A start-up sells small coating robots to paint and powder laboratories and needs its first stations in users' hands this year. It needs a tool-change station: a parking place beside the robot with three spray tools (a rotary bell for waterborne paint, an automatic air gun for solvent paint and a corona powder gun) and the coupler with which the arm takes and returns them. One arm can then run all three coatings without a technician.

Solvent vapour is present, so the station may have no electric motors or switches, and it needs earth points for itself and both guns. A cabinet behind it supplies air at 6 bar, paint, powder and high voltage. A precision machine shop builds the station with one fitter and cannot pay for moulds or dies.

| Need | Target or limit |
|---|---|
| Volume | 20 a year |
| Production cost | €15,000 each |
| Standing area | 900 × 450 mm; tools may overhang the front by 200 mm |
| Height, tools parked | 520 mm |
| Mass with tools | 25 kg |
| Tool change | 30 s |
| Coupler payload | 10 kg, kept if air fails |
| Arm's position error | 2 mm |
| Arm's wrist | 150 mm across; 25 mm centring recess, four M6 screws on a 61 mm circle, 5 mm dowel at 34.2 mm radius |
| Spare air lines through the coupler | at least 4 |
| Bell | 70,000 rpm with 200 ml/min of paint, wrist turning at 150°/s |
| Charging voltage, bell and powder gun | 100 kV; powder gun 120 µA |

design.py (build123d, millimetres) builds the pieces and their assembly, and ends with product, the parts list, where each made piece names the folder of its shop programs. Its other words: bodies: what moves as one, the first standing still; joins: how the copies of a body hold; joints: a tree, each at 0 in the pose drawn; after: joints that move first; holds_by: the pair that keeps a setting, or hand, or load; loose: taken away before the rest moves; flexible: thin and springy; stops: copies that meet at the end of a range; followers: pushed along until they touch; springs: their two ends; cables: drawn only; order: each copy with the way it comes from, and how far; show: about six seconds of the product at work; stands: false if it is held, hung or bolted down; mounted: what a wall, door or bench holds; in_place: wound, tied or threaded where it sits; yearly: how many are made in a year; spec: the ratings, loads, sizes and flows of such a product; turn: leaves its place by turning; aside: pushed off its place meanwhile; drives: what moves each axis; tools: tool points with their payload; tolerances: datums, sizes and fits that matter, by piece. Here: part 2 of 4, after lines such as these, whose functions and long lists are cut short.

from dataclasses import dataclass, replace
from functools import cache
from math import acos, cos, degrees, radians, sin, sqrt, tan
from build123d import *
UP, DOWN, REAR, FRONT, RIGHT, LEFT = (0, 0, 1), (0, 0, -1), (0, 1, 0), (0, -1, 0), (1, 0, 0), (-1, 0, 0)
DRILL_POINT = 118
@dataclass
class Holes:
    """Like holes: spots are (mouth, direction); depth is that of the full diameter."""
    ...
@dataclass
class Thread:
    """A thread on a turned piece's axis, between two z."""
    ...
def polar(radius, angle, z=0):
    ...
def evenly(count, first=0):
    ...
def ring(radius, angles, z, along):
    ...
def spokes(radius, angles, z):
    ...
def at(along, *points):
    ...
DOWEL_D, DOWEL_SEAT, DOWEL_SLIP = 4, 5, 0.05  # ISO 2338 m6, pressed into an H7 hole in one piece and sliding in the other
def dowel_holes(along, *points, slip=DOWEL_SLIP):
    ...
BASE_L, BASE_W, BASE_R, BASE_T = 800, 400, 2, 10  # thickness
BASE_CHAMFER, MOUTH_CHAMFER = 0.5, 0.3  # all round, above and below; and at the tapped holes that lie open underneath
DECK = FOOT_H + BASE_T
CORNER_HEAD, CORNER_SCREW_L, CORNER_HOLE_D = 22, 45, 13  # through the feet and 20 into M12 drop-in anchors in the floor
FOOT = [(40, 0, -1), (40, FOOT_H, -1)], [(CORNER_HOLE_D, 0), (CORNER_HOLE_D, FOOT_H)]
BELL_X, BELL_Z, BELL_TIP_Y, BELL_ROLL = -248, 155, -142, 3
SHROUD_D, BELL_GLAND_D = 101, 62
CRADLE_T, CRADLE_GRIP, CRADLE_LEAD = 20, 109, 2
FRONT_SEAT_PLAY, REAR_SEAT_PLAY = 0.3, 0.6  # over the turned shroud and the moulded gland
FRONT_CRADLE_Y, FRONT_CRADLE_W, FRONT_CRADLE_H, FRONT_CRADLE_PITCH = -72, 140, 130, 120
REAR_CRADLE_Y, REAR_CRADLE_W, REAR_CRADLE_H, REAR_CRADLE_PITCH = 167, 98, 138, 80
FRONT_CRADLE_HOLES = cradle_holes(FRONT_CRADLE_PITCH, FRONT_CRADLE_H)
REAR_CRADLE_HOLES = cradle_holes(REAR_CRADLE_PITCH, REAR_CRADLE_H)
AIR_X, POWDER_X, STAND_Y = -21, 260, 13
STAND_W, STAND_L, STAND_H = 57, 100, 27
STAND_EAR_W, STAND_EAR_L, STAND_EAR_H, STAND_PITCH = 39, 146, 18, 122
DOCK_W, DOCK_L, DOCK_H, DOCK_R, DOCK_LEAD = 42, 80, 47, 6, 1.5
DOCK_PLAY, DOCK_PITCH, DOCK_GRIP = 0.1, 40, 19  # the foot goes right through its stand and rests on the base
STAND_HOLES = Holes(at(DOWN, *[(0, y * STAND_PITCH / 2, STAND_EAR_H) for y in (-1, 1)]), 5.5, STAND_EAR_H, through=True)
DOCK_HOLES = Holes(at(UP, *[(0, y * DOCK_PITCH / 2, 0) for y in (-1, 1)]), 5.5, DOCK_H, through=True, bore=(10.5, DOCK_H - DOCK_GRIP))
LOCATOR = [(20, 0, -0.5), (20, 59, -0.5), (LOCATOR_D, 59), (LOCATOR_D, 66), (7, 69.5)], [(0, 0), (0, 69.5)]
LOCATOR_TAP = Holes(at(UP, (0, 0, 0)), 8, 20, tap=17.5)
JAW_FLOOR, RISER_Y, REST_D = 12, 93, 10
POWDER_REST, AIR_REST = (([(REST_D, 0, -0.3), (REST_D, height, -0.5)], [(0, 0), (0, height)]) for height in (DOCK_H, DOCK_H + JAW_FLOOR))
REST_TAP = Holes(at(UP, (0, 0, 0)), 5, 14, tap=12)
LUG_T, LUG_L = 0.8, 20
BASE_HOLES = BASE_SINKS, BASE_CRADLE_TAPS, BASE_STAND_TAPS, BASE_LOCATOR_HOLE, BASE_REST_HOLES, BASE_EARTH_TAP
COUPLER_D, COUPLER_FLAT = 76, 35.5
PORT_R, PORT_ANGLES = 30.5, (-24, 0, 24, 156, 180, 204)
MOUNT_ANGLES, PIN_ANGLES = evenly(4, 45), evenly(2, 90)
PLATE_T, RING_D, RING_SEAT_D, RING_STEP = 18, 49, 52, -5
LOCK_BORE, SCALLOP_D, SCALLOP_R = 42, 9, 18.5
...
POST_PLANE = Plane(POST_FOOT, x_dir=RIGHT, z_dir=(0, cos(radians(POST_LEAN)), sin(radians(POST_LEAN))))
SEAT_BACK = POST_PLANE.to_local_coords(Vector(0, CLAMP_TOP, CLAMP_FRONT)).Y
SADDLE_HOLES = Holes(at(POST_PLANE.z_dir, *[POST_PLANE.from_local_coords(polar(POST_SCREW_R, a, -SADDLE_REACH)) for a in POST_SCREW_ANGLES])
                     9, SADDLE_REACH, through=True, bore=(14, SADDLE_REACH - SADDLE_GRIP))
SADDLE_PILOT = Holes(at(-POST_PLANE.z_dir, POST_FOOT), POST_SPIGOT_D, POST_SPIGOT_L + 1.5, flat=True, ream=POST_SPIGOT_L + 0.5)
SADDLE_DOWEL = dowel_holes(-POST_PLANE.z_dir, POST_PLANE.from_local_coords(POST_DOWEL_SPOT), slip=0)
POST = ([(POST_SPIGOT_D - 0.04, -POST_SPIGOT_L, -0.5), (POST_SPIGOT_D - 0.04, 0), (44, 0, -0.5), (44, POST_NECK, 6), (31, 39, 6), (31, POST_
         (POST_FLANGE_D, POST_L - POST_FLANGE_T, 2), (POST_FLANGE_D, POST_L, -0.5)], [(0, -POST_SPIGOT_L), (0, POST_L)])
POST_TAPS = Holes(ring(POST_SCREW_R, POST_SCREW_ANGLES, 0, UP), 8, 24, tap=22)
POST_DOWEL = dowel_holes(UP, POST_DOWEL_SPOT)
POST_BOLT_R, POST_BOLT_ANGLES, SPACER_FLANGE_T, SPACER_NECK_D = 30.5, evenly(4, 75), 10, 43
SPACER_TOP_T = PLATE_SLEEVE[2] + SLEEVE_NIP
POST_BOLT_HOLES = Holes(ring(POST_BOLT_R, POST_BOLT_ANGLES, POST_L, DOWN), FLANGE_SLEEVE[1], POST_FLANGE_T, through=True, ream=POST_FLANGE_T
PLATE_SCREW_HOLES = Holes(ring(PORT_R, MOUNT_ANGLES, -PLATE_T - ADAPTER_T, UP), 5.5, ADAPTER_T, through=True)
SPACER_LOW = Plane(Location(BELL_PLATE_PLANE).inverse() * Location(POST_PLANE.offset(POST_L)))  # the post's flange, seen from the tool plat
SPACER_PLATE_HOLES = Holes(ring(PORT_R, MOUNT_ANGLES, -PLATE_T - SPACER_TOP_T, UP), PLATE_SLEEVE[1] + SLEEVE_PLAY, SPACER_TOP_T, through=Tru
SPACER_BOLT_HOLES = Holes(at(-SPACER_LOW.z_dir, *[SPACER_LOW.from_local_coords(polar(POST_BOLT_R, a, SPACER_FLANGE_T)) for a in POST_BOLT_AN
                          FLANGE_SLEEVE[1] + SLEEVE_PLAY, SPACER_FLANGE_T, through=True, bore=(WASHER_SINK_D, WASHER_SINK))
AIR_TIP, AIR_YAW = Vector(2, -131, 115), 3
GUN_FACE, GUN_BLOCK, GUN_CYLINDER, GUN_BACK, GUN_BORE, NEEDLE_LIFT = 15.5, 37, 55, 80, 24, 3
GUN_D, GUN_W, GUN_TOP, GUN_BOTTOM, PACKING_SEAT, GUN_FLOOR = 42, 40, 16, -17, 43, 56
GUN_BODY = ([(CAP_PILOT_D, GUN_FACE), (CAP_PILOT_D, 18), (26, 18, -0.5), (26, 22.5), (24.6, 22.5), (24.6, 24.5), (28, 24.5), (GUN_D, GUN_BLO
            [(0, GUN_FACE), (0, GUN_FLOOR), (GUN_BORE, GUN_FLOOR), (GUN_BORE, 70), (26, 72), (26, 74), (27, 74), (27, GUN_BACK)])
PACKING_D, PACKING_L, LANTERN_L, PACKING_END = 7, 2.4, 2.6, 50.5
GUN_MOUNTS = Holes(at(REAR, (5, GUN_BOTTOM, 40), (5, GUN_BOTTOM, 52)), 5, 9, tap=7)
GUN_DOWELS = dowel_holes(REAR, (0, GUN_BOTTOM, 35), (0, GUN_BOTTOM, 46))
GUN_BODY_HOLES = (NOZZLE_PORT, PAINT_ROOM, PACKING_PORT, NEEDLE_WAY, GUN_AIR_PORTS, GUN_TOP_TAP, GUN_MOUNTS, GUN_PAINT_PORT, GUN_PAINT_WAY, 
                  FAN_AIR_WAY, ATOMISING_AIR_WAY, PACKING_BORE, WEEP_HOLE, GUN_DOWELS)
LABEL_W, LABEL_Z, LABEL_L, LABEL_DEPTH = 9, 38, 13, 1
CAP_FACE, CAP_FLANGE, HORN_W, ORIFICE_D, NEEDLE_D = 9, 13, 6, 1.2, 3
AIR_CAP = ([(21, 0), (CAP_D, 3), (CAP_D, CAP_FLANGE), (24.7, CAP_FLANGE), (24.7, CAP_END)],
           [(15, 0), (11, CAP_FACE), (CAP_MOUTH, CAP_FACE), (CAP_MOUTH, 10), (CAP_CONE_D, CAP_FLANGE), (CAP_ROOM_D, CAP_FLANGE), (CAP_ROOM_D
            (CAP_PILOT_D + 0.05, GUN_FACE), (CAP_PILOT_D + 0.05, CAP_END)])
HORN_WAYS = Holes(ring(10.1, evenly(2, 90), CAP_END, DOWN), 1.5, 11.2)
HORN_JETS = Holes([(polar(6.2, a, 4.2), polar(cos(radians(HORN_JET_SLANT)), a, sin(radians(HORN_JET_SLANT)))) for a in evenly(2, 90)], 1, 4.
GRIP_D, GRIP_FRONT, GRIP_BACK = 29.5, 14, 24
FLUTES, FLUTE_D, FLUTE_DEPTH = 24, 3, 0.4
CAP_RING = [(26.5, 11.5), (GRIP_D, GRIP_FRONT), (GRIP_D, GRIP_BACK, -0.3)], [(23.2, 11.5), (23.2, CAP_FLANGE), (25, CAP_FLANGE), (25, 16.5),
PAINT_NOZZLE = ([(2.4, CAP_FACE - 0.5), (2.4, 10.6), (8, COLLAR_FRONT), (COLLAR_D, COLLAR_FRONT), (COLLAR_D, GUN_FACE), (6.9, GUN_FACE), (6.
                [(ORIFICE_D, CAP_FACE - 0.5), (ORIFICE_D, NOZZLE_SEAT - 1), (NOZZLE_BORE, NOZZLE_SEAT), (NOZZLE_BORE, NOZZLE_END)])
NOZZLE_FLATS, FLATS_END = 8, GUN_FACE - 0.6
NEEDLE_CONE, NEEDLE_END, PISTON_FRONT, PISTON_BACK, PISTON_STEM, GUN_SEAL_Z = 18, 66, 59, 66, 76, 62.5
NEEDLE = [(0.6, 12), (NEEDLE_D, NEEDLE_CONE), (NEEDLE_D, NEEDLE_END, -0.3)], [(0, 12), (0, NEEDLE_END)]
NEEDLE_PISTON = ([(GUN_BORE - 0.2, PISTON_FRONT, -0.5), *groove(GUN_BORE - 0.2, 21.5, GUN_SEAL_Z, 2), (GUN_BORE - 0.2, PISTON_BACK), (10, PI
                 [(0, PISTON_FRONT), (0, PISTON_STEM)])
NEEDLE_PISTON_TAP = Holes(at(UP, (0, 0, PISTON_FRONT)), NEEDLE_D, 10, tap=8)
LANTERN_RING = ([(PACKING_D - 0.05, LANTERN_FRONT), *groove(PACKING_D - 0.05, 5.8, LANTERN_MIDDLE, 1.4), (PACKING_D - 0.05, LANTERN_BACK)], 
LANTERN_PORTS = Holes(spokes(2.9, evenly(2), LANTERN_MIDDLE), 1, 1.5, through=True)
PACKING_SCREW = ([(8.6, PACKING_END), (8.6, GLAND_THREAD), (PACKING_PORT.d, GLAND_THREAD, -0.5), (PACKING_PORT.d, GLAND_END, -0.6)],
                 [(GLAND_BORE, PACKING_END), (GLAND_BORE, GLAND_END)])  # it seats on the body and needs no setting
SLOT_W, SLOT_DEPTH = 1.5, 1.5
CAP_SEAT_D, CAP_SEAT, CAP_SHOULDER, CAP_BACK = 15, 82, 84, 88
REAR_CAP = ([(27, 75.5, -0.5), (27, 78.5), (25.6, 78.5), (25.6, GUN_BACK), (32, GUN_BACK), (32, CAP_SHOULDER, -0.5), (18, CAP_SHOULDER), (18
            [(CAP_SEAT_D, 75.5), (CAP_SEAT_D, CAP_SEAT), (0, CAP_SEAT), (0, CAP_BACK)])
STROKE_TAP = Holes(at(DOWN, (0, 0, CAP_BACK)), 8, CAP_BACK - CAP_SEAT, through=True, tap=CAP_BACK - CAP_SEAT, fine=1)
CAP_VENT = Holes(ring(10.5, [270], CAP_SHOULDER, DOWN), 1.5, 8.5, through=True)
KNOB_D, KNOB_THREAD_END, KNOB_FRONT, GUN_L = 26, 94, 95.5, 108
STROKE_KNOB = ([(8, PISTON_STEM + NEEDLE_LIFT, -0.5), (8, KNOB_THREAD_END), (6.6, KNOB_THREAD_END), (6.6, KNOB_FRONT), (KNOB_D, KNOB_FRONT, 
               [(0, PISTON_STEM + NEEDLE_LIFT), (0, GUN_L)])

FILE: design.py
STROKE_KNOB_THREADS = (Thread(8, STROKE_TAP.pitch, PISTON_STEM + NEEDLE_LIFT, KNOB_THREAD_END),)
NEEDLE_SPRING = dict(wire=1.4, outer=14, active_coils=3.5, free_length=23, fitted_length=CAP_SEAT - PISTON_BACK)

# Its carrier: the origin is the middle of the dock foot's top.
ALONG = Location(Plane((0, 0, 0), x_dir=LEFT, z_dir=REAR))
AIR_CARRIER = Pos(AIR_X, STAND_Y, DECK + DOCK_H)
AIR_GUN = Pos(AIR_TIP) * Rot(0, 0, AIR_YAW) * ALONG
JAW_T, JAW_L, JAW_Y, JAW_SLACK, KNOB_Y, KNOB_SHANK = 7, 72, -4, 1.5, -6, 12
BAR_W, BAR_T, BAR_BACK, BAR_KNEE, BAR_SHOULDER, BAR_NOSE, BAR_CRANK = 22, 14, 111, -40, -86, -113, 11
BAR_TOP = JAW_FLOOR + BAR_T
RISER_W, RISER_L, RISER_H, RISER_PITCH = 20, 36, 46, 22
BLOCK_W, BLOCK_L, BLOCK_T, BLOCK_Y = 95, 75, 16, 80
BLOCK_Z = BAR_TOP + RISER_H
BAR_SCREW_Y = (-6, -30)
JAW_TAPS = Holes(at(UP, *[(0, y, 0) for y in (*BAR_SCREW_Y, -DOCK_PITCH / 2, DOCK_PITCH / 2)]), 5, JAW_FLOOR, through=True, tap=JAW_FLOOR)
JAW_KNOB_TAP = Holes(at(RIGHT, (-BAR_W / 2 - JAW_SLACK - JAW_T, KNOB_Y, JAW_FLOOR + BAR_T / 2)), 5, JAW_T, through=True, tap=JAW_T)
RISER_SPOTS = [(0, RISER_Y + y * RISER_PITCH / 2) for y in (-1, 1)]
BAR_SCREW_HOLES = Holes(at(DOWN, *[(0, y, BAR_TOP) for y in BAR_SCREW_Y]), 5.5, BAR_T, through=True, bore=(9.5, 5))
BAR_RISER_HOLES = Holes(at(UP, *[(*spot, JAW_FLOOR) for spot in RISER_SPOTS]), 5.5, BAR_T, through=True, bore=(9.5, 7.5))
BAR_GUN_HOLES = Holes(at(UP, *[(AIR_CARRIER.inverse() * AIR_GUN * Pos(spot)).position - (0, 0, BAR_T) for spot, _ in GUN_MOUNTS.spots]), 5.5, BAR_T, through=True, bore=(9.5, 7.5))
RISER_HOLES = Holes(at(DOWN, *[(*spot, BLOCK_Z) for spot in RISER_SPOTS]), 5.5, RISER_H, through=True)
BLOCK_TAPS = Holes(at(UP, *[(*spot, BLOCK_Z) for spot in RISER_SPOTS]), 5, 11.5, tap=9)
BLOCK_PLATE_HOLES = Holes([(spot + (0, BLOCK_Y, 0), way) for spot, way in ring(PORT_R, MOUNT_ANGLES, BLOCK_Z, UP)], 5.5, BLOCK_T, through=True, bore=(9.5, BLOCK_T - ADAPTER_T))
BLOCK_PLATE = Pos(0, BLOCK_Y, BLOCK_Z + BLOCK_T + PLATE_T)
BLOCK_PLATE_DOWEL = replace(ADAPTER_DOWEL, spots=[(spot + BLOCK_PLATE.position, way) for spot, way in ADAPTER_DOWEL.spots])
RISER_DOWEL_SPOTS = [(6 * side, RISER_Y + 4 * side) for side in (-1, 1)]
BAR_DOWELS = dowel_holes(DOWN, *[(*spot, BAR_TOP) for spot in RISER_DOWEL_SPOTS], *[(AIR_CARRIER.inverse() * AIR_GUN * Pos(spot)).position for spot, _ in GUN_DOWELS.spots], slip=0)
RISER_FOOT_DOWELS, RISER_HEAD_DOWELS, BLOCK_DOWELS = (dowel_holes(along, *[(*spot, z) for spot in RISER_DOWEL_SPOTS], slip=slip)
                                                      for along, z, slip in ((UP, BAR_TOP, DOWEL_SLIP), (DOWN, BLOCK_Z, 0), (UP, BLOCK_Z, DOWEL_SLIP)))
RISER_EARTH_TAP = Holes(at(RIGHT, (-RISER_W / 2, RISER_Y, BAR_TOP + 14)), 6, 13.5, tap=11.5)  # bare of anodising, as are the faces that join bar, riser and block

# ---------------------------------------------------------------- Powder gun: z runs back from the tip, y is up
POWDER_Z, POWDER_TIP_Y, POWDER_PLATE_Y = 125, -351, -38
NOZZLE_BACK, BARREL_NOSE, BARREL_FRONT, BARREL_BACK, TAIL_BACK, POWDER_L = 48, 62, 134, 366, 411, 452
SLEEVE_D, BARREL_W, BARREL_DROP, BARREL_NOSE_D, DUCT_D = 39, 35, 22, 27, 12.4
SWELL_FRONT, SWELL_BACK = 154, 200
TUBE_Y, TUBE_D, TUBE_FRONT, TUBE_SHOULDER, CASCADE_D, CASCADE_FRONT, CASCADE_BACK = -24, 16, 240, 440, 24, 204, 358
RESISTOR_Y, RESISTOR_D = 9.8, 4  # the rinsing air passes round it
LINER_D, LINER_SOCKET, BEND_FRONT, BEND_BACK = 12, 10, 100, 235  # a PTFE hose lines the duct from the electrode holder into the powder tube
PRINT_PLAY, END_PLAY, SQUEEZED_CORD, CORD_GROOVE_W = 0.4, 0.8, 1.6, 2.7  # for 2 mm cord in printed bores
TAIL_Y, TAIL_D, TAIL_LOBE_D, TAIL_ROOM_D, TAIL_SPIGOT_D, TAIL_SPIGOT_L, TAIL_LOBE_BACK = 9, 36, 28, 11, 27, 13, 443
TAIL_BOSS_Z, TAIL_BOSS_D, CAP_SCREW_Z, RINSE_SPOT, SOCKET_D = 387, 13, 420, (-11.6, 1.9), 16
CAP_WALL, TAIL_SEAL_Z, CAP_SEAL_Z, RINSE_WAY_W = 5, 362.5, 429.5, 3
CAP_SEAL_D, TAIL_END, TAIL_ROOM_Y = 24, 433, 6.5  # the cap's seal is smaller than the spigot, so it passes clear of the screw's hole
SEAL_LEAD, SEAL_LEAD_L, TUBE_LAND = 1.2, 1.7, 26  # each seal's bore opens so much wider, at 20 degrees
TAIL_SCREW_SPOTS = (-10.5, -13.5), (10.5, -13.5)
SLEEVE_MOUTH, SLEEVE_BORE, NOZZLE_SHOULDER, SLEEVE_STEP = 19.3, BARREL_NOSE_D + 0.5, 36, 112
SLEEVE_THREAD, HOLDER_D = 33, SLEEVE_BORE - 0.4
POWDER_SLEEVE = ([(22.5, 16, 0.8), (SLEEVE_D, NOZZLE_BACK, 60), (SLEEVE_D, BARREL_FRONT - END_PLAY, -0.5)],
                 [(SLEEVE_MOUTH, 16), (SLEEVE_MOUTH, NOZZLE_SHOULDER), (SLEEVE_BORE, NOZZLE_SHOULDER), (SLEEVE_BORE, SLEEVE_STEP), (SLEEVE_THREAD - 1.6, SLEEVE_STEP),
                  (SLEEVE_THREAD - 1.6, 117), (SLEEVE_THREAD, 117), (SLEEVE_THREAD, BARREL_FRONT - END_PLAY)])
POWDER_SLEEVE_THREADS = (Thread(SLEEVE_THREAD, 1.5, 117, BARREL_FRONT - END_PLAY, False),)
THREAD_BUSH = [(SLEEVE_THREAD, 120, -1), (SLEEVE_THREAD, BARREL_FRONT, -1)], [(BARREL_NOSE_D + 0.3, 120), (BARREL_NOSE_D + 0.3, BARREL_FRONT, -0.5)]
THREAD_BUSH_THREADS = (Thread(SLEEVE_THREAD, 1.5, 120, BARREL_FRONT),)
POWDER_NOZZLE = [(17, 0, 1.5), (19, 16), (19, NOZZLE_SHOULDER), (HOLDER_D, NOZZLE_SHOULDER), (HOLDER_D, NOZZLE_BACK, -0.5)], [(0, 0), (0, NOZZLE_BACK)]
POWDER_NOZZLE_BORE = Holes(at(DOWN, (0, 0, NOZZLE_BACK)), 12, 42)
FAN_SLOT_W, FAN_SLOT_DEPTH = 3, 8
TUBE_BORE, TUBE_SEAL_Z = 10, TUBE_FRONT + 17
POWDER_TUBE = ([(TUBE_D, TUBE_FRONT, -1), *groove(TUBE_D, TUBE_D + PRINT_PLAY - 2 * SQUEEZED_CORD, TUBE_SEAL_Z, CORD_GROOVE_W), (TUBE_D, TUBE_SHOULDER),
                (13, TUBE_SHOULDER), *groove(13, 12, POWDER_L - 4, 3), (13, POWDER_L + 2, -0.6)],
               [(LINER_D, TUBE_FRONT, -0.4), (LINER_D, TUBE_FRONT + LINER_SOCKET), (TUBE_BORE, TUBE_FRONT + LINER_SOCKET), (TUBE_BORE, POWDER_L + 2)])
WEDGE_SEAT = 55
WEAR_WEDGE = ([(3, WEDGE_SEAT - 7, -0.3), (3, WEDGE_SEAT - 1), (2.3, WEDGE_SEAT - 1), (2.3, WEDGE_SEAT), (5, WEDGE_SEAT), (0.8, WEDGE_SEAT + 6.5)],
              [(0, WEDGE_SEAT - 7), (0, WEDGE_SEAT + 6.5)])
WEAR_WEDGE_THREADS = (Thread(3, 0.5, WEDGE_SEAT - 7, WEDGE_SEAT - 1),)

# Its holder: the origin is on the gun's axis, under the tool plate.
HOLDER_W, HOLDER_FRONT, HOLDER_BACK, HOLDER_SPLIT, HOLDER_GAP = 55, -33, 85, -7.5, 3
HOLDER_BOTTOM, HOLDER_TOP, UPPER_BACK = DECK + DOCK_H - POWDER_Z, 32, 34
TONGUE_W, TONGUE_H, TONGUE_L, HEAD_POCKET_W, HEAD_POCKET_H = 40, 19, 25, 10, 5.5
TOP_PLATE_T, COLUMN_D, COLUMN_H = 8, 50, 50
COLUMN_Z = HOLDER_TOP + TOP_PLATE_T
LOWER_TOP, UPPER_BOTTOM = HOLDER_SPLIT - HOLDER_GAP / 2, HOLDER_SPLIT + HOLDER_GAP / 2
# The bolts close the holder on four rings, which keep the tool plate level over the foot; a rubber pad presses the barrel into its seat
GAP_RING, PAD_W, PAD_L, PAD_T, PAD_ROOM = (5.3, 7.5, HOLDER_GAP), 20, 60, 2, 1.5


def holder_holes(top, bottom):
    return Holes(ring(PORT_R, MOUNT_ANGLES, top, DOWN), 5.5, top - bottom, through=True)


LOWER_CLAMP_BOLTS = holder_holes(LOWER_TOP, HOLDER_BOTTOM + HEAD_POCKET_H)
LOWER_CLAMP_TAPS = Holes(at(UP, *[(0, STAND_Y - POWDER_PLATE_Y + y * DOCK_PITCH / 2, HOLDER_BOTTOM) for y in (-1, 1)]), 5, 14, through=True, tap=14)
UPPER_CLAMP_BOLTS = holder_holes(HOLDER_TOP, UPPER_BOTTOM)
COLUMN_SPOTS = (0, -14), (0, 14)
TOP_PLATE_SINKS = Holes(at(UP, *[(*spot, HOLDER_TOP) for spot in COLUMN_SPOTS]), 5.5, TOP_PLATE_T, through=True, sink=11.6)
TOP_PLATE_TAIL_HOLE = Holes(at(DOWN, (0, POWDER_TIP_Y + TAIL_BOSS_Z - POWDER_PLATE_Y, COLUMN_Z)), 5.5, TOP_PLATE_T, through=True)
HOLDER_DOWEL_SPOTS = (-19, 0), (19, 0)  # through the top plate, into the clamp and the column
UPPER_CLAMP_DOWELS = dowel_holes(DOWN, *[(*spot, HOLDER_TOP) for spot in HOLDER_DOWEL_SPOTS])
TOP_PLATE_DOWELS = Holes(at(UP, *[(*spot, HOLDER_TOP) for spot in HOLDER_DOWEL_SPOTS]), DOWEL_D, TOP_PLATE_T, through=True, ream=TOP_PLATE_T)
TOP_PLATE_HOLES = holder_holes(COLUMN_Z, HOLDER_TOP), TOP_PLATE_TAIL_HOLE, TOP_PLATE_SINKS, TOP_PLATE_DOWELS
HOLDER_EARTH_TAP = Holes(at(FRONT, (21.5, HOLDER_BACK, HOLDER_BOTTOM + 8)), 6, 13.5, tap=11.5)  # bare of anodising, as are the seats of the holder's bolts and rings
COLUMN_FOOT = -PLATE_T - COLUMN_H
COLUMN = ([(COLUMN_D, COLUMN_FOOT, -0.5), (COLUMN_D, -PLATE_T - ADAPTER_T), (COUPLER_D, -PLATE_T - ADAPTER_T, -0.5), (COUPLER_D, -PLATE_T, -0.5),
           (PILOT_D, -PLATE_T), (PILOT_D, COLLAR_H - PLATE_T, -COLLAR_LEAD)],
          [(0, COLUMN_FOOT), (0, -PLATE_T - 30), (LOCK_BORE, -PLATE_T - 30), (LOCK_BORE, COLLAR_H - PLATE_T, -0.5)])
COLUMN_TAPS = Holes(at(UP, *[(*spot, COLUMN_FOOT) for spot in COLUMN_SPOTS]), 5, 12.5, tap=10)
COLUMN_DOWELS = dowel_holes(UP, *[(*spot, COLUMN_FOOT) for spot in HOLDER_DOWEL_SPOTS])


# ---------------------------------------------------------------- Conduits
@dataclass
class Conduit:
    """A corrugated conduit and its gland. It runs from the gland's mouth along way, through the bends, and straight between the last two."""

    d: float
    bore: float
    pitch: float
    gland_d: float
    mouth: Vector
    way: Vector
    bends: list
    neck: float = 22  # from the mouth to the conduit's end
    socket: float = 22
    cuff: float = 0  # length of a ribbed collar behind the socket

    @property
    def path(self):
        start, out = (self.mouth + self.way.normalized() * s for s in (self.neck, self.neck + self.socket + self.cuff))
        rest = Edge.make_line(*self.bends[-2:])
        return Wire([Edge.make_line(start, out), Edge.make_spline([out, *map(Vector, self.bends[:-1])], [self.way.normalized(), rest % 0]), rest])

    @property
    def place(self):
        return Location(Plane(self.mouth, x_dir=self.way.cross(Vector(UP)), z_dir=self.way))


BELL_CONDUIT = Conduit(54, 46, 3.2, BELL_GLAND_D, Vector(BELL_X, BELL_TIP_Y + BELL_L - 11, BELL_Z), Vector(REAR), [(-247, 270, 146), (-240, 350, 112), (-230, 405, 85)], neck=31, cuff=14)
AIR_CONDUIT = Conduit(34, 28, 4, 44, Vector(50, 212, 62), Vector(0.28, 0.87, -0.41), [(78, 298, 28), (101, 380, 17), (116, 452, 17)])
POWDER_CONDUIT = Conduit(40, 34, 4.5, 50, Vector(264, 135, 119), Vector(0.04, 0.98, -0.2), [(270, 295, 79), (261, 370, 45), (238, 470, 20), (230, 500, 20)])
CORRUGATION, GLAND_CATCH = 2, 0.6
TIE_Z, TIE_W, TIE_T = 14, 3.5, 1


# ---------------------------------------------------------------- Features
def outline(rows):
    """The closed polygon through rows (u, v, corner) as a face, with its corners rounded or chamfered."""
    with BuildSketch() as sketch:
        with BuildLine():
            Polyline(*[row[:2] for row in rows], close=True)
        make_face()
        for u, v, corner in (row for row in rows if len(row) == 3):
            vertex = sketch.vertices().sort_by_distance((u, v, 0))[0]
            fillet(vertex, corner) if corner > 0 else chamfer(vertex, -corner)
    return sketch.sketch


def half_section(outside, inside):
    return Plane.XZ * outline([(d / 2, *rest) for d, *rest in (*outside, *reversed(inside))])


def hole_cutter(holes):
    steps = [(holes.d, holes.tap or holes.ream), (holes.core, holes.depth)] if 0 < (holes.tap or holes.ream) < holes.depth else [(holes.d, holes.depth)]
    rows, z = ([(holes.sink, 0)], (holes.sink - holes.d) / 2) if holes.sink else ([], 0)
    for d, end in ([holes.bore] if holes.bore else []) + steps:
        rows, z = rows + [(d, z), (d, end)], end
    point = 0 if holes.through or holes.flat else holes.core / 2 / tan(radians(DRILL_POINT / 2))
    with BuildPart() as cutter:
        revolve(half_section(rows, [(0, 0), (0, z + point)]), Axis.Z)
    return cutter.part


def drill(*tables):
    for holes in tables:
        cutter = hole_cutter(holes)
        with Locations(*[Plane(spot, z_dir=way) for spot, way in holes.spots]):
            add(cutter, mode=Mode.SUBTRACT)


def turned(profile, *tables):
    with BuildPart() as piece:
        revolve(half_section(*profile), Axis.Z)
        drill(*tables)
    return piece.part


def slots(ends, width):
    """Round-ended slots, each between two centres."""
    with BuildSketch() as sketch:
        for a, b in ends:
            SlotCenterPoint(tuple((a + b) / 2)[:2], tuple(b)[:2], width)
    return sketch.sketch


def coupler_flat():
    with Locations((0, COUPLER_FLAT, 0)):
        Box(COUPLER_D, COUPLER_D, 4 * COUPLER_D, align=(Align.CENTER, Align.MIN, Align.CENTER), mode=Mode.SUBTRACT)


def collar(d):
    """On an adapter's face, in the tool plate's coordinates."""
    return turned(([(d, -PLATE_T), (d, COLLAR_H - PLATE_T, -COLLAR_LEAD)], [(LOCK_BORE, -PLATE_T), (LOCK_BORE, COLLAR_H - PLATE_T)]))


def across_flats(width, end):
    """Two flats from the front up to z = end."""
    with BuildSketch() as waste:
        Circle(4 * width)
        Rectangle(width, 10 * width, mode=Mode.SUBTRACT)
    extrude(waste.sketch, end, dir=UP, mode=Mode.SUBTRACT)


def coil(spring):
    d, length = spring["outer"], spring["fitted_length"]
    return turned(([(d, 0), (d, length)], [(d - 2 * spring["wire"], 0), (d - 2 * spring["wire"], length)]))


# ---------------------------------------------------------------- Station
def make_base_plate():
    with BuildPart() as plate:
        with BuildSketch():
            RectangleRounded(BASE_L, BASE_W, BASE_R)
        extrude(amount=-BASE_T)
        chamfer(plate.faces().filter_by(Axis.Z).edges(), BASE_CHAMFER)
        drill(*BASE_HOLES)
    return plate.part


def make_foot():
    return turned(FOOT)


def make_bell_locator():
    return turned(LOCATOR, LOCATOR_TAP)


def make_powder_rest():
    return turned(POWDER_REST, REST_TAP)


def make_air_gun_rest():
    return turned(AIR_REST, REST_TAP)


def cradle(width, height, seat_d, play, holes):
    with BuildPart() as block:
        with BuildSketch(Plane.XZ) as face:
            Rectangle(width, height, align=(Align.CENTER, Align.MIN))
            with Locations((0, BELL_Z - DECK + (height + play) / 2)):
                SlotCenterToCenter(height, seat_d + play, rotation=90, mode=Mode.SUBTRACT)
            chamfer(face.vertices().group_by(Axis.Y)[-1].sort_by(Axis.X)[1:3], CRADLE_LEAD)
        extrude(amount=CRADLE_T / 2, both=True)
        drill(holes)
    return block.part


def make_front_cradle():
    return cradle(FRONT_CRADLE_W, FRONT_CRADLE_H, SHROUD_D, FRONT_SEAT_PLAY, FRONT_CRADLE_HOLES)


def make_rear_cradle():
    return cradle(REAR_CRADLE_W, REAR_CRADLE_H, BELL_GLAND_D, REAR_SEAT_PLAY, REAR_CRADLE_HOLES)


def make_gun_stand():
    with BuildPart() as stand:
        with BuildSketch() as plan:
            Rectangle(STAND_EAR_W, STAND_EAR_L)
            Rectangle(STAND_W, STAND_L)
            fillet(plan.vertices().filter_by(lambda v: abs(v.X) < STAND_W / 2 - 1 and abs(v.Y) < STAND_EAR_L / 2 - 1), 5.5)
        extrude(amount=STAND_EAR_H)
        Box(STAND_W, STAND_L, STAND_H, align=(Align.CENTER, Align.CENTER, Align.MIN))
        with BuildSketch(Plane.XY.offset(STAND_H)):
            RectangleRounded(DOCK_W + 2 * DOCK_PLAY, DOCK_L + 2 * DOCK_PLAY, DOCK_R + DOCK_PLAY)
        extrude(amount=-STAND_H, mode=Mode.SUBTRACT)
        chamfer(stand.faces().sort_by(Axis.Z)[-1].inner_wires()[0].edges(), DOCK_LEAD)
        drill(STAND_HOLES)
    return stand.part


def make_dock_foot():
    with BuildPart() as foot:
        with BuildSketch():
            RectangleRounded(DOCK_W, DOCK_L, DOCK_R)
        extrude(amount=DOCK_H)
        chamfer(foot.edges().group_by(Axis.Z)[0], DOCK_LEAD)
        drill(DOCK_HOLES)
    return foot.part


# ---------------------------------------------------------------- Coupler
PLATE_NOTCHES = [(Vector(x, COUPLER_FLAT - NOTCH_IN + 0.5), Vector(x, COUPLER_FLAT + 3)) for x in (-NOTCH_X, NOTCH_X)] + [
    (polar(COUPLER_D / 2 - NOTCH_IN - 1, NOTCH_ANGLE), polar(COUPLER_D / 2 + 2, NOTCH_ANGLE))]
SENSOR_SLOTS = [(polar(SENSOR_R, a), polar(COUPLER_D / 2 + 1, a)) for a in SENSOR_ANGLES]


def make_tool_plate():
    with BuildPart() as plate:
        revolve(half_section(*TOOL_PLATE), Axis.Z)
        coupler_flat()
        extrude(slots(PLATE_NOTCHES, NOTCH_W), NOTCH_DEPTH, dir=DOWN, mode=Mode.SUBTRACT)
        drill(*TOOL_PLATE_HOLES)
    return plate.part


def make_locking_ring():
    with BuildPart() as lock_ring:
        revolve(half_section(*LOCKING_RING), Axis.Z)
        with BuildSketch():
            with PolarLocations(SCALLOP_R, 4, MOUNT_ANGLES[0]):
                Circle(SCALLOP_D / 2)
        extrude(amount=BALL_Z, mode=Mode.SUBTRACT)
    return lock_ring.part


def make_air_spigot():
    return turned(AIR_SPIGOT)


def make_locating_pin():
    return turned(LOCATING_PIN)


def cage_flange(play=0.0):
    with BuildSketch() as flange:
        Circle(FLANGE_D / 2 + play)
        for angle in CAGE_SCREW_ANGLES:
            SlotCenterPoint(tuple(polar(CAGE_SCREW_R / 2, angle))[:2], tuple(polar(CAGE_SCREW_R, angle))[:2], LOBE_D + 2 * play)
        fillet(flange.vertices().filter_by(lambda v: abs(Vector(v).length - FLANGE_D / 2 - play) < 0.01 and abs(v.Y) > 1), FLANGE_BLEND - play)
    return flange.sketch


def make_master_body():
    with BuildPart() as body:
        revolve(half_section(*MASTER_BODY), Axis.Z)
        coupler_flat()
        extrude(cage_flange(FLANGE_PLAY), FLANGE_T, dir=UP, mode=Mode.SUBTRACT)
        extrude(Pos(0, 0, MASTER_H) * slots(SENSOR_SLOTS, SENSOR_W), SENSOR_DEPTH, dir=DOWN, mode=Mode.SUBTRACT)
        drill(*MASTER_HOLES)
    return body.part


def make_ball_cage():
    lobes = cage_flange()
    with BuildPart() as cage:
        revolve(half_section(*BALL_CAGE), Axis.Z)
        with BuildSketch():
            Circle(CAGE_BLANK_D)
            add(lobes, mode=Mode.SUBTRACT)
        extrude(amount=FLANGE_T, mode=Mode.SUBTRACT)
        # Each ball hole is wider behind its mouth, whose lip keeps the ball in.
        drill(CAGE_TAPS, CAGE_BALL_MOUTHS, Holes(spokes(BALL_LIP_R, BALL_ANGLES, BALL_Z), BALL_HOLE_D, 6, through=True))
    return cage.part


def make_lock_piston():
    return turned(LOCK_PISTON, PISTON_TAP)


def make_lock_cam():
    return turned(LOCK_CAM)


def make_lock_spring():
    return coil(LOCK_SPRING)


# ---------------------------------------------------------------- Rotary bell
BUCKET_SLOTS = [(polar(BUCKET_R, a), polar(BUCKET_R, a) + polar(8, a + BUCKET_SLANT)) for a in evenly(BUCKETS)]
JET_SLANT = 90 + degrees(acos(JET_AIM_R / TURBINE_R))
JET_SLOTS = [(polar(TURBINE_R, a), polar(TURBINE_R, a) + polar(JET_L, a + hand * JET_SLANT)) for a, hand in ((DRIVE_ANGLE, -1), (BRAKE_ANGLE, 1))]
AIR_CHANNEL = [(polar(TURBINE_R, BEARING_ANGLE), polar(GALLERY_D / 2, BEARING_ANGLE))]


def make_bell_cup():
    return turned(BELL_CUP)


def make_distributor():
    return turned(DISTRIBUTOR, DISTRIBUTOR_KEY, DISTRIBUTOR_PORTS)

def make_turbine_rotor():
    with BuildPart() as rotor:
        revolve(half_section(*TURBINE_ROTOR), Axis.Z)
        extrude(Pos(0, 0, WHEEL_BACK) * slots(BUCKET_SLOTS, BUCKET_W), BUCKET_DEPTH, dir=DOWN, mode=Mode.SUBTRACT)
        across_flats(ROTOR_FLATS, ROTOR_FLATS_END)
        drill(ROTOR_MARKS, ROTOR_VENTS)
    return rotor.part


def make_air_bearing():
    with BuildPart() as bush:
        revolve(half_section(*AIR_BEARING), Axis.Z)
        with BuildSketch(Plane.XY.offset(MAGNET_FLOOR)):
            Circle((MAGNET_D + MAGNET_PLAY) / 2)
            Circle((MAGNET_BORE - MAGNET_PLAY) / 2, mode=Mode.SUBTRACT)
        extrude(amount=THRUST_FACE - MAGNET_FLOOR, mode=Mode.SUBTRACT)
        drill(*AIR_BEARING_HOLES)
    return bush.part


def make_bearing_housing():
    with BuildPart() as housing:
        revolve(half_section(*BEARING_HOUSING), Axis.Z)
        extrude(Pos(0, 0, BUSH_FLANGE) * slots(AIR_CHANNEL, CHANNEL_W), CHANNEL_DEPTH, dir=DOWN, mode=Mode.SUBTRACT)
        drill(TURBINE_SCREW_HOLES)
    return housing.part


def make_nozzle_ring():
    with BuildPart() as nozzles:
        revolve(half_section(*NOZZLE_RING), Axis.Z)
        extrude(Pos(0, 0, WHEEL_ROOM) * slots(JET_SLOTS, JET_W), JET_DEPTH, dir=DOWN, mode=Mode.SUBTRACT)
        drill(*NOZZLE_RING_HOLES)
    return nozzles.part


def make_rear_plate():
    return turned(REAR_PLATE, *REAR_PLATE_HOLES)


def make_shaping_ring():
    return turned(SHAPING_RING, SHAPING_JETS)


def make_shroud():
    return turned(SHROUD)


def make_manifold():
    return turned(MANIFOLD, *MANIFOLD_HOLES)


def make_feed_tube():
    with BuildPart() as tube:
        revolve(half_section(*FEED_TUBE), Axis.Z)
        across_flats(FEED_FLATS, FEED_FLATS_END)
    return tube.part


def make_bell_housing():
    with BuildPart() as housing:
        revolve(half_section(*BELL_HOUSING), Axis.Z)
        with Locations((0, SEAT_FLAT, CLAMP_FRONT)):
            Box(SEAT_D, SEAT_D, SEAT_END - CLAMP_FRONT, align=(Align.CENTER, Align.MIN, Align.MIN), mode=Mode.SUBTRACT)
    return housing.part


def make_bell_clamp_top():
    with BuildSketch() as seat:
        Circle(SEAT_D / 2)
        split(bisect_by=Plane.XZ.offset(-SEAT_FLAT - FLAT_PLAY))
        fillet(seat.vertices().group_by(Axis.Y)[-1], 10.5)
    with BuildPart() as clamp:
        with BuildSketch(Plane.XY.offset(BAND_BACK)):
            with Locations((0, SADDLE_TOP - SADDLE_CROWN)):
                Circle(SADDLE_CROWN)
            Rectangle(SADDLE_W, SADDLE_TOP, align=(Align.CENTER, Align.MIN), mode=Mode.INTERSECT)
            Circle(BODY_D / 2 + SADDLE_PLAY, mode=Mode.SUBTRACT)
        extrude(amount=CLAMP_FRONT - BAND_BACK)
        with BuildSketch(POST_PLANE):
            with Locations((0, SEAT_BACK)):
                Rectangle(CLAMP_W, POST_FLANGE_D, align=(Align.CENTER, Align.MIN))
        extrude(amount=POST_L, mode=Mode.SUBTRACT)
        with BuildSketch(Plane.XY.offset(CLAMP_FRONT)):
            with Locations((0, CLAMP_GAP / 2)):
                Rectangle(CLAMP_W, CLAMP_TOP - CLAMP_GAP / 2, align=(Align.CENTER, Align.MIN))
            add(seat.sketch, mode=Mode.SUBTRACT)
        extrude(amount=CLAMP_T)
        drill(CLAMP_TOP_HOLES, SADDLE_HOLES, SADDLE_PILOT, SADDLE_DOWEL)
    return clamp.part


def make_bell_clamp_bottom():
    with BuildPart() as clamp:
        with BuildSketch(Plane.XY.offset(CLAMP_FRONT)):
            with Locations((0, CLAMP_BOTTOM)):
                Rectangle(CLAMP_W, -CLAMP_BOTTOM - CLAMP_GAP / 2, align=(Align.CENTER, Align.MIN))
            Circle(SEAT_D / 2, mode=Mode.SUBTRACT)
        extrude(amount=CLAMP_T)
        drill(CLAMP_BOTTOM_HOLES)
    return clamp.part


def make_bell_clamp_plate():
    with BuildPart() as plate:
        with BuildSketch(Plane((0, CLAMP_BOTTOM, CLAMP_FRONT), x_dir=RIGHT, z_dir=FRONT)):
            Rectangle(CLAMP_W, CLAMP_PLATE_L, align=(Align.CENTER, Align.MIN))
            with Locations((0, CLAMP_PLATE_L - WINDOW_RIM - WINDOW_L / 2)):
                RectangleRounded(WINDOW_W, WINDOW_L, WINDOW_R, mode=Mode.SUBTRACT)
        extrude(amount=CLAMP_PLATE_T)
        drill(CLAMP_PLATE_HOLES, CLAMP_PLATE_EYE)
    return plate.part


def make_post():
    return turned(POST, POST_TAPS, POST_DOWEL, POST_BOLT_HOLES)


def make_spacer():
    """Its origin is the tool plate's."""
    low, top = SPACER_LOW, Plane.XY.offset(-PLATE_T - ADAPTER_T)
    start, knee = (low.offset(SPACER_FLANGE_T + rise).origin for rise in (-1, 8))
    spine = Wire([Edge.make_line(start, knee), Edge.make_spline([knee, top.offset(1).origin], [low.z_dir, top.z_dir])])
    with BuildPart() as spacer:
        for k in range(11):
            with BuildSketch(Plane(spine @ (k / 10), x_dir=RIGHT, z_dir=spine % (k / 10))):
                Circle(SPACER_NECK_D / 2)
        loft()
        with BuildSketch(Plane.XY.offset(-PLATE_T - SPACER_TOP_T)):
            Circle(COUPLER_D / 2)
            split(bisect_by=Plane.XZ.offset(-COUPLER_FLAT))
        extrude(amount=SPACER_TOP_T)
        with BuildSketch(low):
            Circle(POST_FLANGE_D / 2)
        extrude(amount=SPACER_FLANGE_T)
        add(collar(PRINTED_PILOT_D))
        drill(SPACER_BOLT_HOLES, SPACER_PLATE_HOLES, ADAPTER_DOWEL)
    return spacer.part


# ---------------------------------------------------------------- Air gun
def make_gun_body():
    with BuildPart() as body:
        revolve(half_section(*GUN_BODY), Axis.Z)
        with BuildSketch():
            Circle(GUN_D)
            with Locations((0, GUN_BOTTOM)):
                Rectangle(GUN_W, GUN_TOP - GUN_BOTTOM, align=(Align.CENTER, Align.MIN), mode=Mode.SUBTRACT)
        extrude(amount=GUN_BACK, mode=Mode.SUBTRACT)
        with BuildSketch(Plane((0, GUN_TOP, LABEL_Z), x_dir=RIGHT, z_dir=FRONT)):
            RectangleRounded(LABEL_W, LABEL_L, 1.6)
        extrude(amount=LABEL_DEPTH, mode=Mode.SUBTRACT)
        drill(*GUN_BODY_HOLES)
    return body.part


def make_air_cap():
    with BuildPart() as cap:
        revolve(half_section(*AIR_CAP), Axis.Z)
        across_flats(HORN_W, CAP_FACE)
        drill(HORN_WAYS, HORN_JETS)
    return cap.part


def make_cap_ring():
    with BuildPart() as cap_ring:
        revolve(half_section(*CAP_RING), Axis.Z)
        with BuildSketch():
            with PolarLocations((GRIP_D + FLUTE_D) / 2 - FLUTE_DEPTH, FLUTES):
                Circle(FLUTE_D / 2)
        extrude(amount=GRIP_BACK, mode=Mode.SUBTRACT)
    return cap_ring.part


def make_paint_nozzle():
    with BuildPart() as nozzle:
        revolve(half_section(*PAINT_NOZZLE), Axis.Z)
        across_flats(NOZZLE_FLATS, FLATS_END)
    return nozzle.part


def make_needle():
    return turned(NEEDLE)


def make_needle_piston():
    return turned(NEEDLE_PISTON, NEEDLE_PISTON_TAP)


def make_needle_spring():
    return coil(NEEDLE_SPRING)


def make_lantern_ring():
    return turned(LANTERN_RING, LANTERN_PORTS)


def make_packing_screw():
    with BuildPart() as screw:
        revolve(half_section(*PACKING_SCREW), Axis.Z)
        with BuildSketch(screw.faces().sort_by(Axis.Z)[-1]):
            Rectangle(GUN_BORE, SLOT_W)
        extrude(amount=-SLOT_DEPTH, mode=Mode.SUBTRACT)
    return screw.part


def make_rear_cap():
    return turned(REAR_CAP, STROKE_TAP, CAP_VENT)


def make_stroke_knob():
    return turned(STROKE_KNOB)


def make_bar_clamp():
    with BuildPart() as clamp:
        with Locations((-JAW_SLACK / 2, JAW_Y, 0)):
            Box(BAR_W + JAW_SLACK + 2 * JAW_T, JAW_L, BAR_TOP, align=(Align.CENTER, Align.CENTER, Align.MIN))
        with Locations((-JAW_SLACK / 2, JAW_Y, JAW_FLOOR)):
            Box(BAR_W + JAW_SLACK, JAW_L, BAR_T, align=(Align.CENTER, Align.CENTER, Align.MIN), mode=Mode.SUBTRACT)
        drill(JAW_TAPS, JAW_KNOB_TAP)
    return clamp.part


def make_gun_bar():
    half = BAR_W / 2
    plan = outline([(-half, BAR_BACK), (-half, BAR_KNEE, 40), (BAR_CRANK - half, BAR_NOSE, 2), (BAR_CRANK + half + 3, BAR_NOSE, 2), (BAR_CRANK + half + 3, BAR_SHOULDER, 20), (half, BAR_KNEE - 12, 40), (half, BAR_BACK)])
    with BuildPart() as bar:
        extrude(Pos(0, 0, JAW_FLOOR) * plan, BAR_T, dir=UP)
        drill(BAR_SCREW_HOLES, BAR_RISER_HOLES, BAR_GUN_HOLES, BAR_DOWELS)
    return bar.part


def make_gun_riser():
    with BuildPart() as riser:
        with Locations((0, RISER_Y, BAR_TOP)):
            Box(RISER_W, RISER_L, RISER_H, align=(Align.CENTER, Align.CENTER, Align.MIN))
        drill(RISER_HOLES, RISER_FOOT_DOWELS, RISER_HEAD_DOWELS, RISER_EARTH_TAP)
    return riser.part


def make_gun_block():
    with BuildPart() as block:
        with BuildSketch(Plane((0, BLOCK_Y, BLOCK_Z))):
            RectangleRounded(BLOCK_W, BLOCK_L, 1.5)
        extrude(amount=BLOCK_T)
        add(BLOCK_PLATE * collar(PILOT_D))
        drill(BLOCK_TAPS, BLOCK_PLATE_HOLES, BLOCK_DOWELS, BLOCK_PLATE_DOWEL)
    return block.part


# ---------------------------------------------------------------- Powder gun
def ease(t):
    return t * t * (3 - 2 * t)


def rinse_notch(z):
    """Lets the rinsing air past an end of the cascade."""
    with Locations((0, 0, z)):
        Box(RINSE_WAY_W, CASCADE_D + 0.2, RINSE_WAY_W, mode=Mode.SUBTRACT)


def cord_groove(spigot_d, y, z):
    with Locations((0, y, z)):
        add(sleeve(spigot_d + PRINT_PLAY - 2 * SQUEEZED_CORD, spigot_d + 1, -CORD_GROOVE_W / 2, CORD_GROOVE_W / 2), mode=Mode.SUBTRACT)


def duct(d, end):
    """The powder's way from the nose: straight, down through two like arcs, and straight again to z = end."""
    top, middle, bottom = Vector(0, 0, BEND_FRONT), Vector(0, TUBE_Y / 2, (BEND_FRONT + BEND_BACK) / 2), Vector(0, TUBE_Y, BEND_BACK)
    with BuildPart() as way:
        with BuildLine() as path:
            Line((0, 0, BARREL_NOSE), top)
            first_arc = add(Edge.make_tangent_arc(top, UP, middle))
            add(Edge.make_tangent_arc(middle, first_arc.edge() % 1, bottom))
            Line(bottom, (0, TUBE_Y, end))
        with BuildSketch(Plane.XY.offset(BARREL_NOSE)):
            Circle(d / 2)
        sweep(path=path.wire())
    return way.part


def make_powder_barrel():
    cascade_bore, tube_bore, land_end = CASCADE_D + PRINT_PLAY, TUBE_D + PRINT_PLAY, TUBE_FRONT + TUBE_LAND
    with BuildPart() as barrel:
        # The round front swells down into the oval that holds cascade and powder tube.
        for k in range(9):
            drop = 0.2 + (BARREL_DROP - 0.2) * ease(k / 8)
            with BuildSketch(Plane((0, -drop / 2, SWELL_FRONT + (SWELL_BACK - SWELL_FRONT) * k / 8))):
                SlotCenterToCenter(drop, SLEEVE_D + (BARREL_W - SLEEVE_D) * ease(k / 8), rotation=90)
        loft()
        front, back = barrel.faces().sort_by(Axis.Z)[0], barrel.faces().sort_by(Axis.Z)[-1]
        extrude(back, BARREL_BACK - SWELL_BACK, dir=UP)
        extrude(front, SWELL_FRONT - BARREL_FRONT, dir=DOWN)
        with BuildSketch(Plane.XY.offset(BARREL_NOSE)):
            Circle(BARREL_NOSE_D / 2)
        extrude(amount=BARREL_FRONT - BARREL_NOSE)
        add(duct(DUCT_D, TUBE_FRONT), mode=Mode.SUBTRACT)
        add(stem((cascade_bore, CASCADE_FRONT), (cascade_bore, BARREL_BACK - SEAL_LEAD_L), (cascade_bore + SEAL_LEAD, BARREL_BACK)), mode=Mode.SUBTRACT)
        with Locations((0, TUBE_Y, 0)):
            add(stem((tube_bore, TUBE_FRONT), (tube_bore, land_end), (tube_bore + SEAL_LEAD, land_end + SEAL_LEAD_L), (tube_bore + SEAL_LEAD, BARREL_BACK)), mode=Mode.SUBTRACT)
        drill(Holes(at(UP, (0, RESISTOR_Y, BARREL_NOSE)), RESISTOR_D + PRINT_PLAY, CASCADE_FRONT - BARREL_NOSE, through=True),
              Holes(at(DOWN, *[(*spot, BARREL_BACK) for spot in TAIL_SCREW_SPOTS]), 2.3, 11))
        rinse_notch(CASCADE_FRONT)
    return barrel.part


def tail_section():
    with BuildSketch() as section:
        with Locations((0, TAIL_Y)):
            Circle(TAIL_D / 2)
        with Locations((0, TUBE_Y)):
            Circle(TAIL_LOBE_D / 2)
        with Locations((0, (TAIL_Y + TUBE_Y) / 2)):
            Rectangle(TAIL_LOBE_D + 1, TAIL_Y - TUBE_Y - 8)
    return section.sketch


def make_powder_tail():
    with BuildPart() as tail:
        extrude(Pos(0, 0, BARREL_BACK) * tail_section(), TAIL_BACK - BARREL_BACK, dir=UP)
        with BuildSketch(Plane.XY.offset(CASCADE_BACK)):
            Circle(CASCADE_D / 2)
        extrude(amount=BARREL_BACK - CASCADE_BACK)
        with BuildSketch(Plane((0, TAIL_Y, TAIL_BACK))):
            Circle(TAIL_SPIGOT_D / 2)
        extrude(amount=TAIL_SPIGOT_L)
        with BuildSketch(Plane((0, TAIL_Y, TAIL_BACK))):
            Circle(CAP_SEAL_D / 2)
        extrude(amount=TAIL_END - TAIL_BACK)
        with BuildSketch(Plane((0, HOLDER_TOP, TAIL_BOSS_Z), z_dir=FRONT)):
            Circle(TAIL_BOSS_D / 2)
        extrude(amount=HOLDER_TOP - TAIL_Y)
        cord_groove(CASCADE_D, 0, TAIL_SEAL_Z)
        cord_groove(CAP_SEAL_D, TAIL_Y, CAP_SEAL_Z)
        rinse_notch(CASCADE_BACK)
        drill(Holes(at(UP, (0, 0, CASCADE_BACK)), TAIL_ROOM_D + 3, 20, flat=True),
              Holes(at(DOWN, (0, TAIL_ROOM_Y, TAIL_END)), TAIL_ROOM_D, TAIL_END - BARREL_BACK - 3, flat=True),
              Holes(at(DOWN, (0, TUBE_Y, TAIL_BACK)), TUBE_D + PRINT_PLAY, TAIL_BACK - BARREL_BACK, through=True),
              Holes(at(DOWN, *[(*spot, TAIL_BACK) for spot in TAIL_SCREW_SPOTS]), 3.2, TAIL_BACK - BARREL_BACK, through=True, bore=(6, TAIL_BACK - BARREL_BACK - 4)),
              Holes(at(FRONT, (0, HOLDER_TOP, TAIL_BOSS_Z)), 6, 10, flat=True),
              Holes(at(FRONT, (0, TAIL_Y + TAIL_SPIGOT_D / 2, CAP_SCREW_Z)), 2.3, 8, flat=True))
    return tail.part


def make_powder_cap():
    spigot_bore, seal_bore, step, roof = TAIL_SPIGOT_D + PRINT_PLAY, CAP_SEAL_D + PRINT_PLAY, TAIL_BACK + TAIL_SPIGOT_L + END_PLAY, POWDER_L - CAP_WALL
    with BuildPart() as cap:
        extrude(Pos(0, 0, TAIL_BACK) * tail_section(), TAIL_LOBE_BACK - TAIL_BACK, dir=UP)
        with BuildSketch(Plane((0, TAIL_Y, TAIL_BACK))):
            Circle(TAIL_D / 2)
        extrude(amount=POWDER_L - TAIL_BACK)
        fillet(cap.edges().group_by(Axis.Z)[-1], 1.5)
        with Locations((0, TAIL_Y, 0)):
            add(stem((spigot_bore, TAIL_BACK), (spigot_bore, step), (seal_bore + SEAL_LEAD, step), (seal_bore, step + SEAL_LEAD_L), (seal_bore, roof)), mode=Mode.SUBTRACT)
        drill(Holes(at(UP, (0, TAIL_Y, roof)), SOCKET_D + PRINT_PLAY, CAP_WALL, through=True),
              Holes(at(UP, (0, TUBE_Y, TAIL_BACK)), 13 + PRINT_PLAY, TAIL_LOBE_BACK - TAIL_BACK, through=True, bore=(TUBE_D + PRINT_PLAY, TUBE_SHOULDER - TAIL_BACK + END_PLAY)),
              Holes(at(DOWN, (*RINSE_SPOT, POWDER_L)), 4, 8, flat=True),
              Holes(at(FRONT, (0, TAIL_Y + TAIL_D / 2, CAP_SCREW_Z)), 3.2, 5, through=True, bore=(6.4, 1.5)))
    return cap.part


def make_powder_sleeve():
    return turned(POWDER_SLEEVE)


def make_thread_bush():
    return turned(THREAD_BUSH)


def make_powder_nozzle():
    with BuildPart() as nozzle:
        revolve(half_section(*POWDER_NOZZLE), Axis.Z)
        Box(SLEEVE_D, FAN_SLOT_W, 2 * FAN_SLOT_DEPTH, mode=Mode.SUBTRACT)
        drill(POWDER_NOZZLE_BORE)
    return nozzle.part


def make_powder_tube():
    return turned(POWDER_TUBE)


def make_wear_wedge():
    return turned(WEAR_WEDGE)


def barrel_way(lift=0):
    with BuildSketch(Plane.XZ):
        with Locations((0, lift - BARREL_DROP / 2)):
            way = SlotCenterToCenter(BARREL_DROP - PRINT_PLAY, BARREL_W + PRINT_PLAY, rotation=90)
    extrude(Plane.XZ * way, 2 * HOLDER_BACK, both=True, mode=Mode.SUBTRACT)

def make_powder_clamp_bottom():
    with BuildPart() as clamp:
        with Locations((0, HOLDER_FRONT, HOLDER_BOTTOM)):
            Box(HOLDER_W, HOLDER_BACK - HOLDER_FRONT, LOWER_TOP - HOLDER_BOTTOM, align=(Align.CENTER, Align.MIN, Align.MIN))
            Box(TONGUE_W, TONGUE_L, TONGUE_H, align=(Align.CENTER, Align.MAX, Align.MIN))
        barrel_way()
        extrude(Pos(0, 0, HOLDER_BOTTOM) * slots(HEAD_POCKETS, HEAD_POCKET_W), HEAD_POCKET_H, dir=UP, mode=Mode.SUBTRACT)
        drill(LOWER_CLAMP_BOLTS, LOWER_CLAMP_TAPS, HOLDER_EARTH_TAP)
    return clamp.part


HEAD_POCKETS = [(spot, Vector(spot.X * 1.5, spot.Y)) for spot, _ in ring(PORT_R, MOUNT_ANGLES, 0, UP)]


def make_powder_clamp_top():
    with BuildPart() as clamp:
        with Locations((0, HOLDER_FRONT, UPPER_BOTTOM)):
            Box(HOLDER_W, UPPER_BACK - HOLDER_FRONT, HOLDER_TOP - UPPER_BOTTOM, align=(Align.CENTER, Align.MIN, Align.MIN))
        barrel_way(PAD_ROOM)
        drill(UPPER_CLAMP_BOLTS, UPPER_CLAMP_DOWELS)
    return clamp.part


def make_powder_top_plate():
    with BuildPart() as plate:
        with BuildSketch(Plane((0, (HOLDER_FRONT + HOLDER_BACK) / 2, HOLDER_TOP))):
            RectangleRounded(HOLDER_W + 2, HOLDER_BACK - HOLDER_FRONT, 1.5)
        extrude(amount=TOP_PLATE_T)
        drill(*TOP_PLATE_HOLES)
    return plate.part


def make_powder_column():
    """Its origin is the tool plate's."""
    with BuildPart() as column:
        revolve(half_section(*COLUMN), Axis.Z)
        coupler_flat()
        drill(PLATE_SCREW_HOLES, ADAPTER_DOWEL, COLUMN_TAPS, COLUMN_DOWELS)
    return column.part


# ---------------------------------------------------------------- Bought parts
HEADS = {4: (7, 3), 5: (8.5, 4), 6: (10, 5), 8: (13, 6)}  # ISO 4762: head, key
NUTS = {5: (8, 4.7), 6: (10, 5.2), 8: (13, 4)}  # ISO 4032, and the thin nut for M8 x 1: flats, height
LOCK_NUTS = {5: 6.2, 6: 7}  # with a nylon insert: height
WASHERS = {5: (5.3, 10, 1), 6: (6.4, 12, 1.6)}  # ISO 7089


def hexagon(flats, z, height, mode=Mode.ADD):
    with BuildSketch() as section:
        RegularPolygon(flats / 2, 6, major_radius=False)
    extrude(Pos(0, 0, z) * section.sketch, height, dir=UP, mode=mode)


def rod(*rows, bore=0):
    return half_section(rows, [(bore, rows[0][1]), (bore, rows[-1][1])])


def cross_recess(size, z, depth):
    with Locations((0, 0, z)):
        for turn in (0, 90):
            Box(size, size / 5, 2 * depth, rotation=(0, 0, turn), mode=Mode.SUBTRACT)


@cache
def make_cap_screw(d, length):
    head, key = HEADS[d]
    with BuildPart() as screw:
        revolve(rod((d, -length, -0.6), (d, 0), (head, 0), (head, d, -0.4)), Axis.Z)
        hexagon(key, 0.45 * d, d, Mode.SUBTRACT)
    return screw.part


def make_countersunk_screw():
    with BuildPart() as screw:
        revolve(rod((5, -16, -0.5), (5, -3.1), (11.2, 0)), Axis.Z)
        hexagon(3, -2.2, 3, Mode.SUBTRACT)
    return screw.part


def make_corner_screw():
    with BuildPart() as screw:
        # Its end, in the floor's anchor, is left off
        revolve(rod((12, -DECK), (12, (12 - CORNER_HEAD) / 2), (CORNER_HEAD, 0)), Axis.Z)
        cross_recess(10, 0, 4)
    return screw.part


@cache
def make_tapping_screw(length):
    with BuildPart() as screw:
        revolve(rod((0.6, -length), (2.9, 2.3 - length), (2.9, 0), (5.5, 0), (5.5, 2.4, 1)), Axis.Z)
        cross_recess(3, 2.4, 1.3)
    return screw.part


@cache
def make_plug_screw(d, length):
    with BuildPart() as screw:
        revolve(rod((d, -length, -0.12 * d), (d, 0)), Axis.Z)
        hexagon(d / 2, -2, 2, Mode.SUBTRACT)
    return screw.part


@cache
def make_nut(d):
    with BuildPart() as nut:
        hexagon(NUTS[d][0], 0, NUTS[d][1])
        Hole(d / 2)
    return nut.part


@cache
def make_lock_nut(d):
    with BuildPart() as nut:
        hexagon(NUTS[d][0], 0, NUTS[d][1])
        revolve(rod((NUTS[d][0] - 0.5, NUTS[d][1]), (NUTS[d][0] - 0.5, LOCK_NUTS[d], 0.6)), Axis.Z)
        Hole(d / 2)
    return nut.part


def sleeve(bore, d, start, end):
    return turned(([(d, start), (d, end)], [(bore, start), (bore, end)]))


@cache
def make_washer(d):
    bore, outside, thickness = WASHERS[d]
    return sleeve(bore, outside, 0, thickness)


@cache
def make_dowel(d, length):
    return stem((d, 0, -0.1 * d), (d, length, -0.1 * d))


def make_packing():
    """Its lips open toward z = 0, and the spring between them presses them on needle and bore."""
    heel, lip = 0.05, 0.08
    with BuildPart() as seal:
        revolve(half_section([(PACKING_D + lip, 0), (PACKING_D - heel, 1.6), (PACKING_D - heel, PACKING_L)], [(NEEDLE_D - lip, 0), (NEEDLE_D + heel, 1.6), (NEEDLE_D + heel, PACKING_L)]), Axis.Z)
        add(sleeve(NEEDLE_D + 0.9, PACKING_D - 0.9, 0, 1.6), mode=Mode.SUBTRACT)
    return seal.part


def make_powder_liner():
    with BuildPart() as liner:
        add(duct(LINER_D, TUBE_FRONT + LINER_SOCKET))
        add(duct(TUBE_BORE, TUBE_FRONT + LINER_SOCKET), mode=Mode.SUBTRACT)
    return liner.part


def make_barrel_pad():
    radius = (BARREL_W + PRINT_PLAY) / 2
    with BuildPart() as pad:
        with BuildSketch(Plane.XZ.shift_origin((0, 0, PAD_ROOM - PRINT_PLAY / 2))):
            Circle(radius)
            Circle(radius - PAD_T, mode=Mode.SUBTRACT)
            Rectangle(PAD_W, radius, align=(Align.CENTER, Align.MIN), mode=Mode.INTERSECT)
        extrude(amount=PAD_L / 2, both=True)
    return pad.part


def make_o_ring(bore, cord):
    with BuildPart() as seal:
        Torus((bore + cord) / 2, cord / 2)
    return seal.part


def make_earth_lug():
    with BuildPart() as lug:
        with BuildSketch():
            Circle(6)
            Rectangle(LUG_L, 4, align=(Align.MIN, Align.CENTER))
            Circle(3.2, mode=Mode.SUBTRACT)
        extrude(amount=LUG_T)
        with BuildSketch(Plane((LUG_L, 0, 2.8), z_dir=LEFT)):
            Circle(2.5)
        extrude(amount=10)
    return lug.part


def make_ball():
    with BuildPart() as ball:
        Sphere(BALL_D / 2)
    return ball.part


def make_thumb_screw():
    with BuildPart() as screw:
        revolve(rod((5, -KNOB_SHANK, -0.4), (5, 0), (12, 0), (12, 8), (15, 9), (15, 18, 1.5)), Axis.Z)
        with BuildSketch(Plane.XY.offset(8)):
            with PolarLocations(8, 10):
                Circle(1.3)
        extrude(amount=10, mode=Mode.SUBTRACT)
    return screw.part


ELBOW_4, ELBOW_6, PAINT_ELBOW = (9, 12, 14), (12, 10, 22), (7, 15, 16)  # body, height of the tube's axis, reach
